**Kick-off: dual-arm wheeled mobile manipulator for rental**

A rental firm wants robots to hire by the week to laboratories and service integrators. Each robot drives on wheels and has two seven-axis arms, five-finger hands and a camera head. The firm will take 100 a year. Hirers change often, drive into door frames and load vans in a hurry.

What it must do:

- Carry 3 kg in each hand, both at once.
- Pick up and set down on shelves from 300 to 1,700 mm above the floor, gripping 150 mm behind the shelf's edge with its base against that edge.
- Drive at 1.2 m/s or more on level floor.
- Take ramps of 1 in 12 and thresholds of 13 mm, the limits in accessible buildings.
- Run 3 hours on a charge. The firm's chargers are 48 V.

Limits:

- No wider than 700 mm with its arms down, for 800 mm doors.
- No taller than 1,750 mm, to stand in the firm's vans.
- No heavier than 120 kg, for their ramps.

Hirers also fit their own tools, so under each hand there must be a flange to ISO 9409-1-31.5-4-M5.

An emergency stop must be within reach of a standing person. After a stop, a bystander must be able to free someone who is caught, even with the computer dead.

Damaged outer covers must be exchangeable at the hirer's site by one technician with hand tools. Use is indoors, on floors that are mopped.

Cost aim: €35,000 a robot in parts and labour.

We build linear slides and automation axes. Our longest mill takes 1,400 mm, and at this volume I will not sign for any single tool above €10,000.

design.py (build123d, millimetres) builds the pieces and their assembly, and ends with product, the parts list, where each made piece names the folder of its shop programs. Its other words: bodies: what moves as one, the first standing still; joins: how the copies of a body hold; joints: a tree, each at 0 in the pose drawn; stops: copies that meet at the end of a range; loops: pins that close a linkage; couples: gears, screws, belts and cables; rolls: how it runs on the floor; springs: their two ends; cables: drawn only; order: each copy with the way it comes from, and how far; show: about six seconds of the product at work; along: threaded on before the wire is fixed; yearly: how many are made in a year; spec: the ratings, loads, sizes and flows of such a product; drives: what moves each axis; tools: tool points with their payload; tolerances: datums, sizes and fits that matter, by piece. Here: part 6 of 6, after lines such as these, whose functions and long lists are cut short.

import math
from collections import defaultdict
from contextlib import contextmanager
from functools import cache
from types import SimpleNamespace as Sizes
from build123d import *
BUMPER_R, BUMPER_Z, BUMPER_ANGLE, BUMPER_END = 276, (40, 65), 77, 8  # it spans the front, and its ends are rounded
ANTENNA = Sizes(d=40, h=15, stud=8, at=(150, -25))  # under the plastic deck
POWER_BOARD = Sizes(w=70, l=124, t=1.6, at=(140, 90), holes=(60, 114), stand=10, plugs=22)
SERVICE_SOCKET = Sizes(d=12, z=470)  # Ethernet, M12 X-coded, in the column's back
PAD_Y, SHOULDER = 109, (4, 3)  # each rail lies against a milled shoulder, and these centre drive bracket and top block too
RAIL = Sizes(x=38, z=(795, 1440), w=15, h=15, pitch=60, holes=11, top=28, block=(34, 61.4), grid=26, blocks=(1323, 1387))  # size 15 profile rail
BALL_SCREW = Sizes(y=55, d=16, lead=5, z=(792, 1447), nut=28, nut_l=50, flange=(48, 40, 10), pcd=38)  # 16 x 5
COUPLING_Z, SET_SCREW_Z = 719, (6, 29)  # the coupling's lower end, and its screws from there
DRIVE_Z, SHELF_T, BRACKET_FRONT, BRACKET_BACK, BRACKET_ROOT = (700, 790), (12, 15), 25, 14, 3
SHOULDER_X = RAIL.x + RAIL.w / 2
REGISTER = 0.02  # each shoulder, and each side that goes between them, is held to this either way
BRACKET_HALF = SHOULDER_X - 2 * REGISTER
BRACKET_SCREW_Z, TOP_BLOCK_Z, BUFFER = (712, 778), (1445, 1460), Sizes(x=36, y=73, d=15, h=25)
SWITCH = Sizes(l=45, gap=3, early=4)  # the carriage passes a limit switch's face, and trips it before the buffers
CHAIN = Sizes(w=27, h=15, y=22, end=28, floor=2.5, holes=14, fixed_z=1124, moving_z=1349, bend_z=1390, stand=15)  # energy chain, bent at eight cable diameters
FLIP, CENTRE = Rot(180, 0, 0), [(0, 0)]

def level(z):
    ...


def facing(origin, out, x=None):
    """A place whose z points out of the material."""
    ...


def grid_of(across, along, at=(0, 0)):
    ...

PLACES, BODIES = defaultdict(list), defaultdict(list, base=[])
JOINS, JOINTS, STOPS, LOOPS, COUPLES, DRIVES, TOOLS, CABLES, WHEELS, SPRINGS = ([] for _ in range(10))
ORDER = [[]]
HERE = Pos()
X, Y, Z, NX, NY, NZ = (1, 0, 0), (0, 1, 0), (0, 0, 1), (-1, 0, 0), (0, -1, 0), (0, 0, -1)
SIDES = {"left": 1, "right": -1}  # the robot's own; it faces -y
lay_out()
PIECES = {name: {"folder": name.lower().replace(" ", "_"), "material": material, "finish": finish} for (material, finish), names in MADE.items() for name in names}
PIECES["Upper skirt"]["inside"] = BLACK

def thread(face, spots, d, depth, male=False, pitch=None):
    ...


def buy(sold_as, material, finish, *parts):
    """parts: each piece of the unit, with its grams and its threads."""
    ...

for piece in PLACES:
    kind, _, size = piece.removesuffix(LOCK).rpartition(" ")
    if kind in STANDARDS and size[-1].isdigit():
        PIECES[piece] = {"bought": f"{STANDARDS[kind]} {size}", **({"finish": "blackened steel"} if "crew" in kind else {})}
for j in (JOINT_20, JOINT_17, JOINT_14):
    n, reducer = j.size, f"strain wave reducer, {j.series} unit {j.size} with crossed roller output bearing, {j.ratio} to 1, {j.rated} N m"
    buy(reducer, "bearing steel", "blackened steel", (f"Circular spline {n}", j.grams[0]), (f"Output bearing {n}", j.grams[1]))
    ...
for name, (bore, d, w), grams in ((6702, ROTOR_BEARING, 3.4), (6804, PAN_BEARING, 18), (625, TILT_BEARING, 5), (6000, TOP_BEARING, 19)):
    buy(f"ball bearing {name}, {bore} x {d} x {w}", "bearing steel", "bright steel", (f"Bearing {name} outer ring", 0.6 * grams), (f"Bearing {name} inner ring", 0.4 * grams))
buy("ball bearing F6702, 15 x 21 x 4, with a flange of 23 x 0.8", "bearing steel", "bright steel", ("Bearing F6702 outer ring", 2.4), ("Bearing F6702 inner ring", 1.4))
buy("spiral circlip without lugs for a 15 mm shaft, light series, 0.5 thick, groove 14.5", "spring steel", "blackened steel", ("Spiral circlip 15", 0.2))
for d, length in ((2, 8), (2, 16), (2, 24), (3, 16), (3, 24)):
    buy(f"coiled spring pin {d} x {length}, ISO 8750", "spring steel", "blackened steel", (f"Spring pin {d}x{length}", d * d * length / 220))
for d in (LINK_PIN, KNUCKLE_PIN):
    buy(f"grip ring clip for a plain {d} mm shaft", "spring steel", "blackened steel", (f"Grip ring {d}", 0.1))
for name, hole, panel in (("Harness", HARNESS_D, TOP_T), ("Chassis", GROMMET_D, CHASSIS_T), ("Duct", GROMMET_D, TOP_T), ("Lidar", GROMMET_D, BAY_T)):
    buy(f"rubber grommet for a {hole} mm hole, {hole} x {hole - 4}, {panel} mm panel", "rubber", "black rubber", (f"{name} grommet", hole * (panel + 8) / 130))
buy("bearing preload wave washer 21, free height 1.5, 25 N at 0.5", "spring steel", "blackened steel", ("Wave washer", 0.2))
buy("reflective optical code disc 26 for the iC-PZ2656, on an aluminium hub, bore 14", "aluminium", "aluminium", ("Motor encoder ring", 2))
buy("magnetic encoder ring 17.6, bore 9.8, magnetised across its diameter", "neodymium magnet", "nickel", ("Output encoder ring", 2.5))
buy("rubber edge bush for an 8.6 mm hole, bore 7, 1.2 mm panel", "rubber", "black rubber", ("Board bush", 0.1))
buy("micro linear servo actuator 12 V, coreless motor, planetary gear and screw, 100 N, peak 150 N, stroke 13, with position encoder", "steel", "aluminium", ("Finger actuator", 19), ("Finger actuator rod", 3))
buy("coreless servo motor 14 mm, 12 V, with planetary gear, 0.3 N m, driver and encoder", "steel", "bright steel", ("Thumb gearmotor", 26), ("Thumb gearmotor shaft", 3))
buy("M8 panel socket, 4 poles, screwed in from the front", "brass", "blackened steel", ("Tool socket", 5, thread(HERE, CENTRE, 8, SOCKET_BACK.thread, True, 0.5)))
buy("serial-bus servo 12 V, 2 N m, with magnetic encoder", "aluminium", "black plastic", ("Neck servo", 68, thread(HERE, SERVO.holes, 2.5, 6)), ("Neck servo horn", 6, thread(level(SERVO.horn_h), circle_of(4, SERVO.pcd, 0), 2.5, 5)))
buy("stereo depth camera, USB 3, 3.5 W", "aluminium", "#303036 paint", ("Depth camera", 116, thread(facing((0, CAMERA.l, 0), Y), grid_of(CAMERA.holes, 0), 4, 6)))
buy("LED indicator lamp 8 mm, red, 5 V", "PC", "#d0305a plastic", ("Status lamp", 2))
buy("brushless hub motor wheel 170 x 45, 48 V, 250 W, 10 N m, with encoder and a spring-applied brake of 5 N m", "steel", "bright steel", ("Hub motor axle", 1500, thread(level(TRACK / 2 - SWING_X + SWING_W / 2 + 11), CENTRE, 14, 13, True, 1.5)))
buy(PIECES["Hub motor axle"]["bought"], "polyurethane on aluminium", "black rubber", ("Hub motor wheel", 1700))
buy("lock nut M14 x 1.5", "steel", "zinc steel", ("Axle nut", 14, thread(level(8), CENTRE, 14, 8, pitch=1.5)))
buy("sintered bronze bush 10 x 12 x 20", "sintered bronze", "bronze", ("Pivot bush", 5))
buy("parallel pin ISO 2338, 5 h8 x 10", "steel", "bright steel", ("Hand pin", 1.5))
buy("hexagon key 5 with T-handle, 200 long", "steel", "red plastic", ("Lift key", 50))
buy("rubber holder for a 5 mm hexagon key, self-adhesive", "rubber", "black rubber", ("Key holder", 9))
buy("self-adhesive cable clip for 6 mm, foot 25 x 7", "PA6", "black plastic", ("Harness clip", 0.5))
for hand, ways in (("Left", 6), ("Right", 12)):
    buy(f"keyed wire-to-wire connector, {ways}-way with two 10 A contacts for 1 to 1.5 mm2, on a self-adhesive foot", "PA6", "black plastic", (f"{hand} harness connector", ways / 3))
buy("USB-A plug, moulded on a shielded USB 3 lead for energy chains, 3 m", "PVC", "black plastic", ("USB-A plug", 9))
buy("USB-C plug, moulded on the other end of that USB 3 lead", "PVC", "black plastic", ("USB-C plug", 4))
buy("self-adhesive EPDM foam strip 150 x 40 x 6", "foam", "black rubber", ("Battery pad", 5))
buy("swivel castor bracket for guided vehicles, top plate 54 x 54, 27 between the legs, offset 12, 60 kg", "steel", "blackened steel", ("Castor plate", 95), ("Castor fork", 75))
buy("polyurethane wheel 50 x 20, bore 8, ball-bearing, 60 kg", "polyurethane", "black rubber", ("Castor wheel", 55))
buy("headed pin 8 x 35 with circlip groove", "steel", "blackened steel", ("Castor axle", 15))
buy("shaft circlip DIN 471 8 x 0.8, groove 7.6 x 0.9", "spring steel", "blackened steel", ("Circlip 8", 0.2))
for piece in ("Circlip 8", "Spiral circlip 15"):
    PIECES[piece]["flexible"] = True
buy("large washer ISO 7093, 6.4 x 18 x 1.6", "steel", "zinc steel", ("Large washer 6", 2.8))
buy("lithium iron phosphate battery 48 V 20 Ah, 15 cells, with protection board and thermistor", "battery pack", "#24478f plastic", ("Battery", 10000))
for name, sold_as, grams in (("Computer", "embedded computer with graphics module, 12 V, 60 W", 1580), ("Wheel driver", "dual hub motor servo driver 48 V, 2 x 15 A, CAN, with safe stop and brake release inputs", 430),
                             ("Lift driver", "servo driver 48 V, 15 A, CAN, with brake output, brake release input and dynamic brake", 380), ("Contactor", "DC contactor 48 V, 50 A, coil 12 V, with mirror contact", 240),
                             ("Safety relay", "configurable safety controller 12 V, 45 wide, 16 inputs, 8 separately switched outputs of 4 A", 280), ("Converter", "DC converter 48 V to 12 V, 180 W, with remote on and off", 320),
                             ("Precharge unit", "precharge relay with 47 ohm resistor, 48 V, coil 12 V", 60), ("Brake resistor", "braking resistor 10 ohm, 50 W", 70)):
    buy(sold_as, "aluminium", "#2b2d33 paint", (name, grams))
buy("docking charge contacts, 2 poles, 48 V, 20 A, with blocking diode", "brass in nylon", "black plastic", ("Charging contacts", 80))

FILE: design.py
buy("2D lidar scanner 12 V, 2 W, 25 m, with two switching outputs for its protective field", "PC", "#23242e plastic", ("Lidar", 140))
buy("axial fan 60 x 60 x 25, 12 V, 2 W, 38 m3/h", "PBT", "black plastic", ("Fan", 55))
buy("Wi-Fi puck antenna 40 x 15, stud M8, with coaxial lead", "ABS", "black plastic", ("Antenna", 30, thread(HERE, CENTRE, ANTENNA.stud, 10, True)))
buy("safety contact edge, rubber profile 25 x 16 with switch strip and end caps, 720 long", "rubber EPDM", "black rubber", ("Bumper", 210))
buy("safety contact edge, rubber profile 25 x 16 with switch strip and end caps, 515 long", "rubber EPDM", "black rubber", ("Rear bumper", 150))
for name, length in (("Board standoff", POWER_BOARD.stand), ("Chain standoff", CHAIN.stand)):
    buy(f"hexagon standoff M3 x {length}, male and female", "brass", "brass", (name, length / 5, thread(HERE, CENTRE, 3, 6, True), thread(level(length), CENTRE, 3, 7)))
buy("end bracket with strain relief comb, for energy chain 27 x 15, radius 48", "PA6", "black plastic", ("Chain bracket", 5))
buy("M12 panel socket, X-coded Ethernet, screwed in from the front", "brass", "nickel", ("Service socket", 18, thread(HERE, CENTRE, SERVICE_SOCKET.d, 8, True, 1)))
buy("profile rail and carriage 15, standard, 645 long, 11.4 kN", "bearing steel", "ground steel", ("Lift rail", 935), ("Lift block", 180, thread(facing((0, -RAIL.top, 0), NY), grid_of(RAIL.grid, RAIL.grid), 4, 5)))
buy("ball screw and nut 16 x 5, thread 655 long, 13.5 kN, with a 5 mm hexagon socket in its upper end", "bearing steel", "bright steel", ("Ball screw", 1020, thread(level(BALL_SCREW.z[0] - 22), CENTRE, 12, 14, True, 1)), ("Ball nut", 220))
buy("ball screw fixed support FK12, paired angular contact bearings and lock nut", "steel", "blackened steel", ("Screw support", 210), ("Screw support sleeve", 45, thread(level(-11), CENTRE, 12, 8, pitch=1)))
buy("bellows coupling 30 x 35, bores 10 and 14, with set screws", "aluminium", "aluminium", ("Coupling", 45, thread(facing((0, -15, 0), NY), [(0, z) for z in SET_SCREW_Z], 5, 8)))
buy("servo motor 60 frame, 48 V, 400 W, 1.27 N m, 3000 rpm, with brake 1.3 N m and absolute encoder", "steel", "black paint", ("Lift motor", 1730), ("Lift motor shaft", 68))
buy("rubber buffer 15 x 25, M4 stud", "rubber NR", "black rubber", ("Lift buffer", 8, thread(HERE, CENTRE, 4, 10, True)))
buy("rubber buffer 15 x 10, M4 stud", "rubber NR", "black rubber", ("Swing buffer", 5, thread(HERE, CENTRE, 4, 10, True)))
buy("inductive limit switch M8, senses all metals at 6 mm", "brass", "nickel", ("Limit switch", 14, thread(HERE, CENTRE, 8, SWITCH.l, True, 1)))
buy("latching mushroom stop button, 40 mm head, contact block 2 NC and 1 NO", "PA6", "red plastic", ("Stop button", 58, thread(HERE, CENTRE, 22, 13, True, 1.5)), ("Stop button nut", 4, thread(level(6), CENTRE, 22, 6, pitch=1.5)))
for name, action in (("Power button", "latching"), ("Release button", "momentary")):
    buy(f"{action} push button 16 mm, 1 NO, 2 A at 48 V", "stainless steel", "stainless steel", (name, 14, thread(HERE, CENTRE, 16, 14, True, 1)), (name + " nut", 3, thread(level(4), CENTRE, 16, 4, pitch=1)))


def register(half, z):
    """The two faces by which a piece is centred on the column, from the pads and one of them."""
    faces = [[side * half, PAD_Y - SHOULDER[1] / 2, z] for side in (1, -1)]
    return {"general": "ISO 2768-mK", "datums": [[RAIL.x - RAIL.w / 3, PAD_Y, z], faces[0]], "features": [{"at": face, "place": REGISTER} for face in faces]}


def both(**angles):
    return {f"{hand} {joint.replace('_', ' ')}": angle for hand in SIDES for joint, angle in angles.items()}


def grip(angle):
    return both(index=angle, middle=angle, ring=angle, little=angle, thumb=0.7 * angle)


product = {
    "name": "Dual-arm wheeled mobile manipulator robot",
    "yearly": 100,
    "pieces": PIECES,
    "bodies": dict(BODIES),
    "joins": JOINS,
    "joints": JOINTS,
    "stops": STOPS,
    "loops": LOOPS,
    "couples": COUPLES,
    "drives": DRIVES,
    "tools": TOOLS,
    "rolls": {"along": [0, -1, 0], "wheels": WHEELS},
    "springs": SPRINGS,
    "cables": CABLES,
    "order": ORDER[0],
    "tolerances": {"Column": register(SHOULDER_X, sum(DRIVE_Z) / 2), "Drive bracket": register(BRACKET_HALF, sum(DRIVE_Z) / 2), "Top bearing block": register(BRACKET_HALF, sum(TOP_BLOCK_Z) / 2)},
    "show": [{"move": {"roll": 300, "neck pan": 35, **both(A2=20, A4=35, thumb_swing=60)}, "seconds": 1.2},
             {"move": {"lift": -380, "neck pan": 0, "neck tilt": 30, **both(A1=30, A2=8, A3=10, A4=45, A6=15, thumb_swing=0)}, "seconds": 1.6},
             {"move": grip(55), "seconds": 0.6},
             {"move": {"lift": 0, "neck tilt": 10, **both(A1=45, A3=20, A4=70, A5=45, A6=-25, A7=30)}, "seconds": 1.6},
             {"move": {"neck pan": -35, "neck tilt": 0, "right A2": 55, "right A3": -35, "right A4": 30, "left A5": -30, "left A7": -45}, "seconds": 1.2},
             {"move": grip(0), "seconds": 0.5}],
    "spec": {"size": [600, 2 * BUMPER_R, 1588], "grams": 89000, "volts": 48, "watts": 280, "run_hours": 3},
}
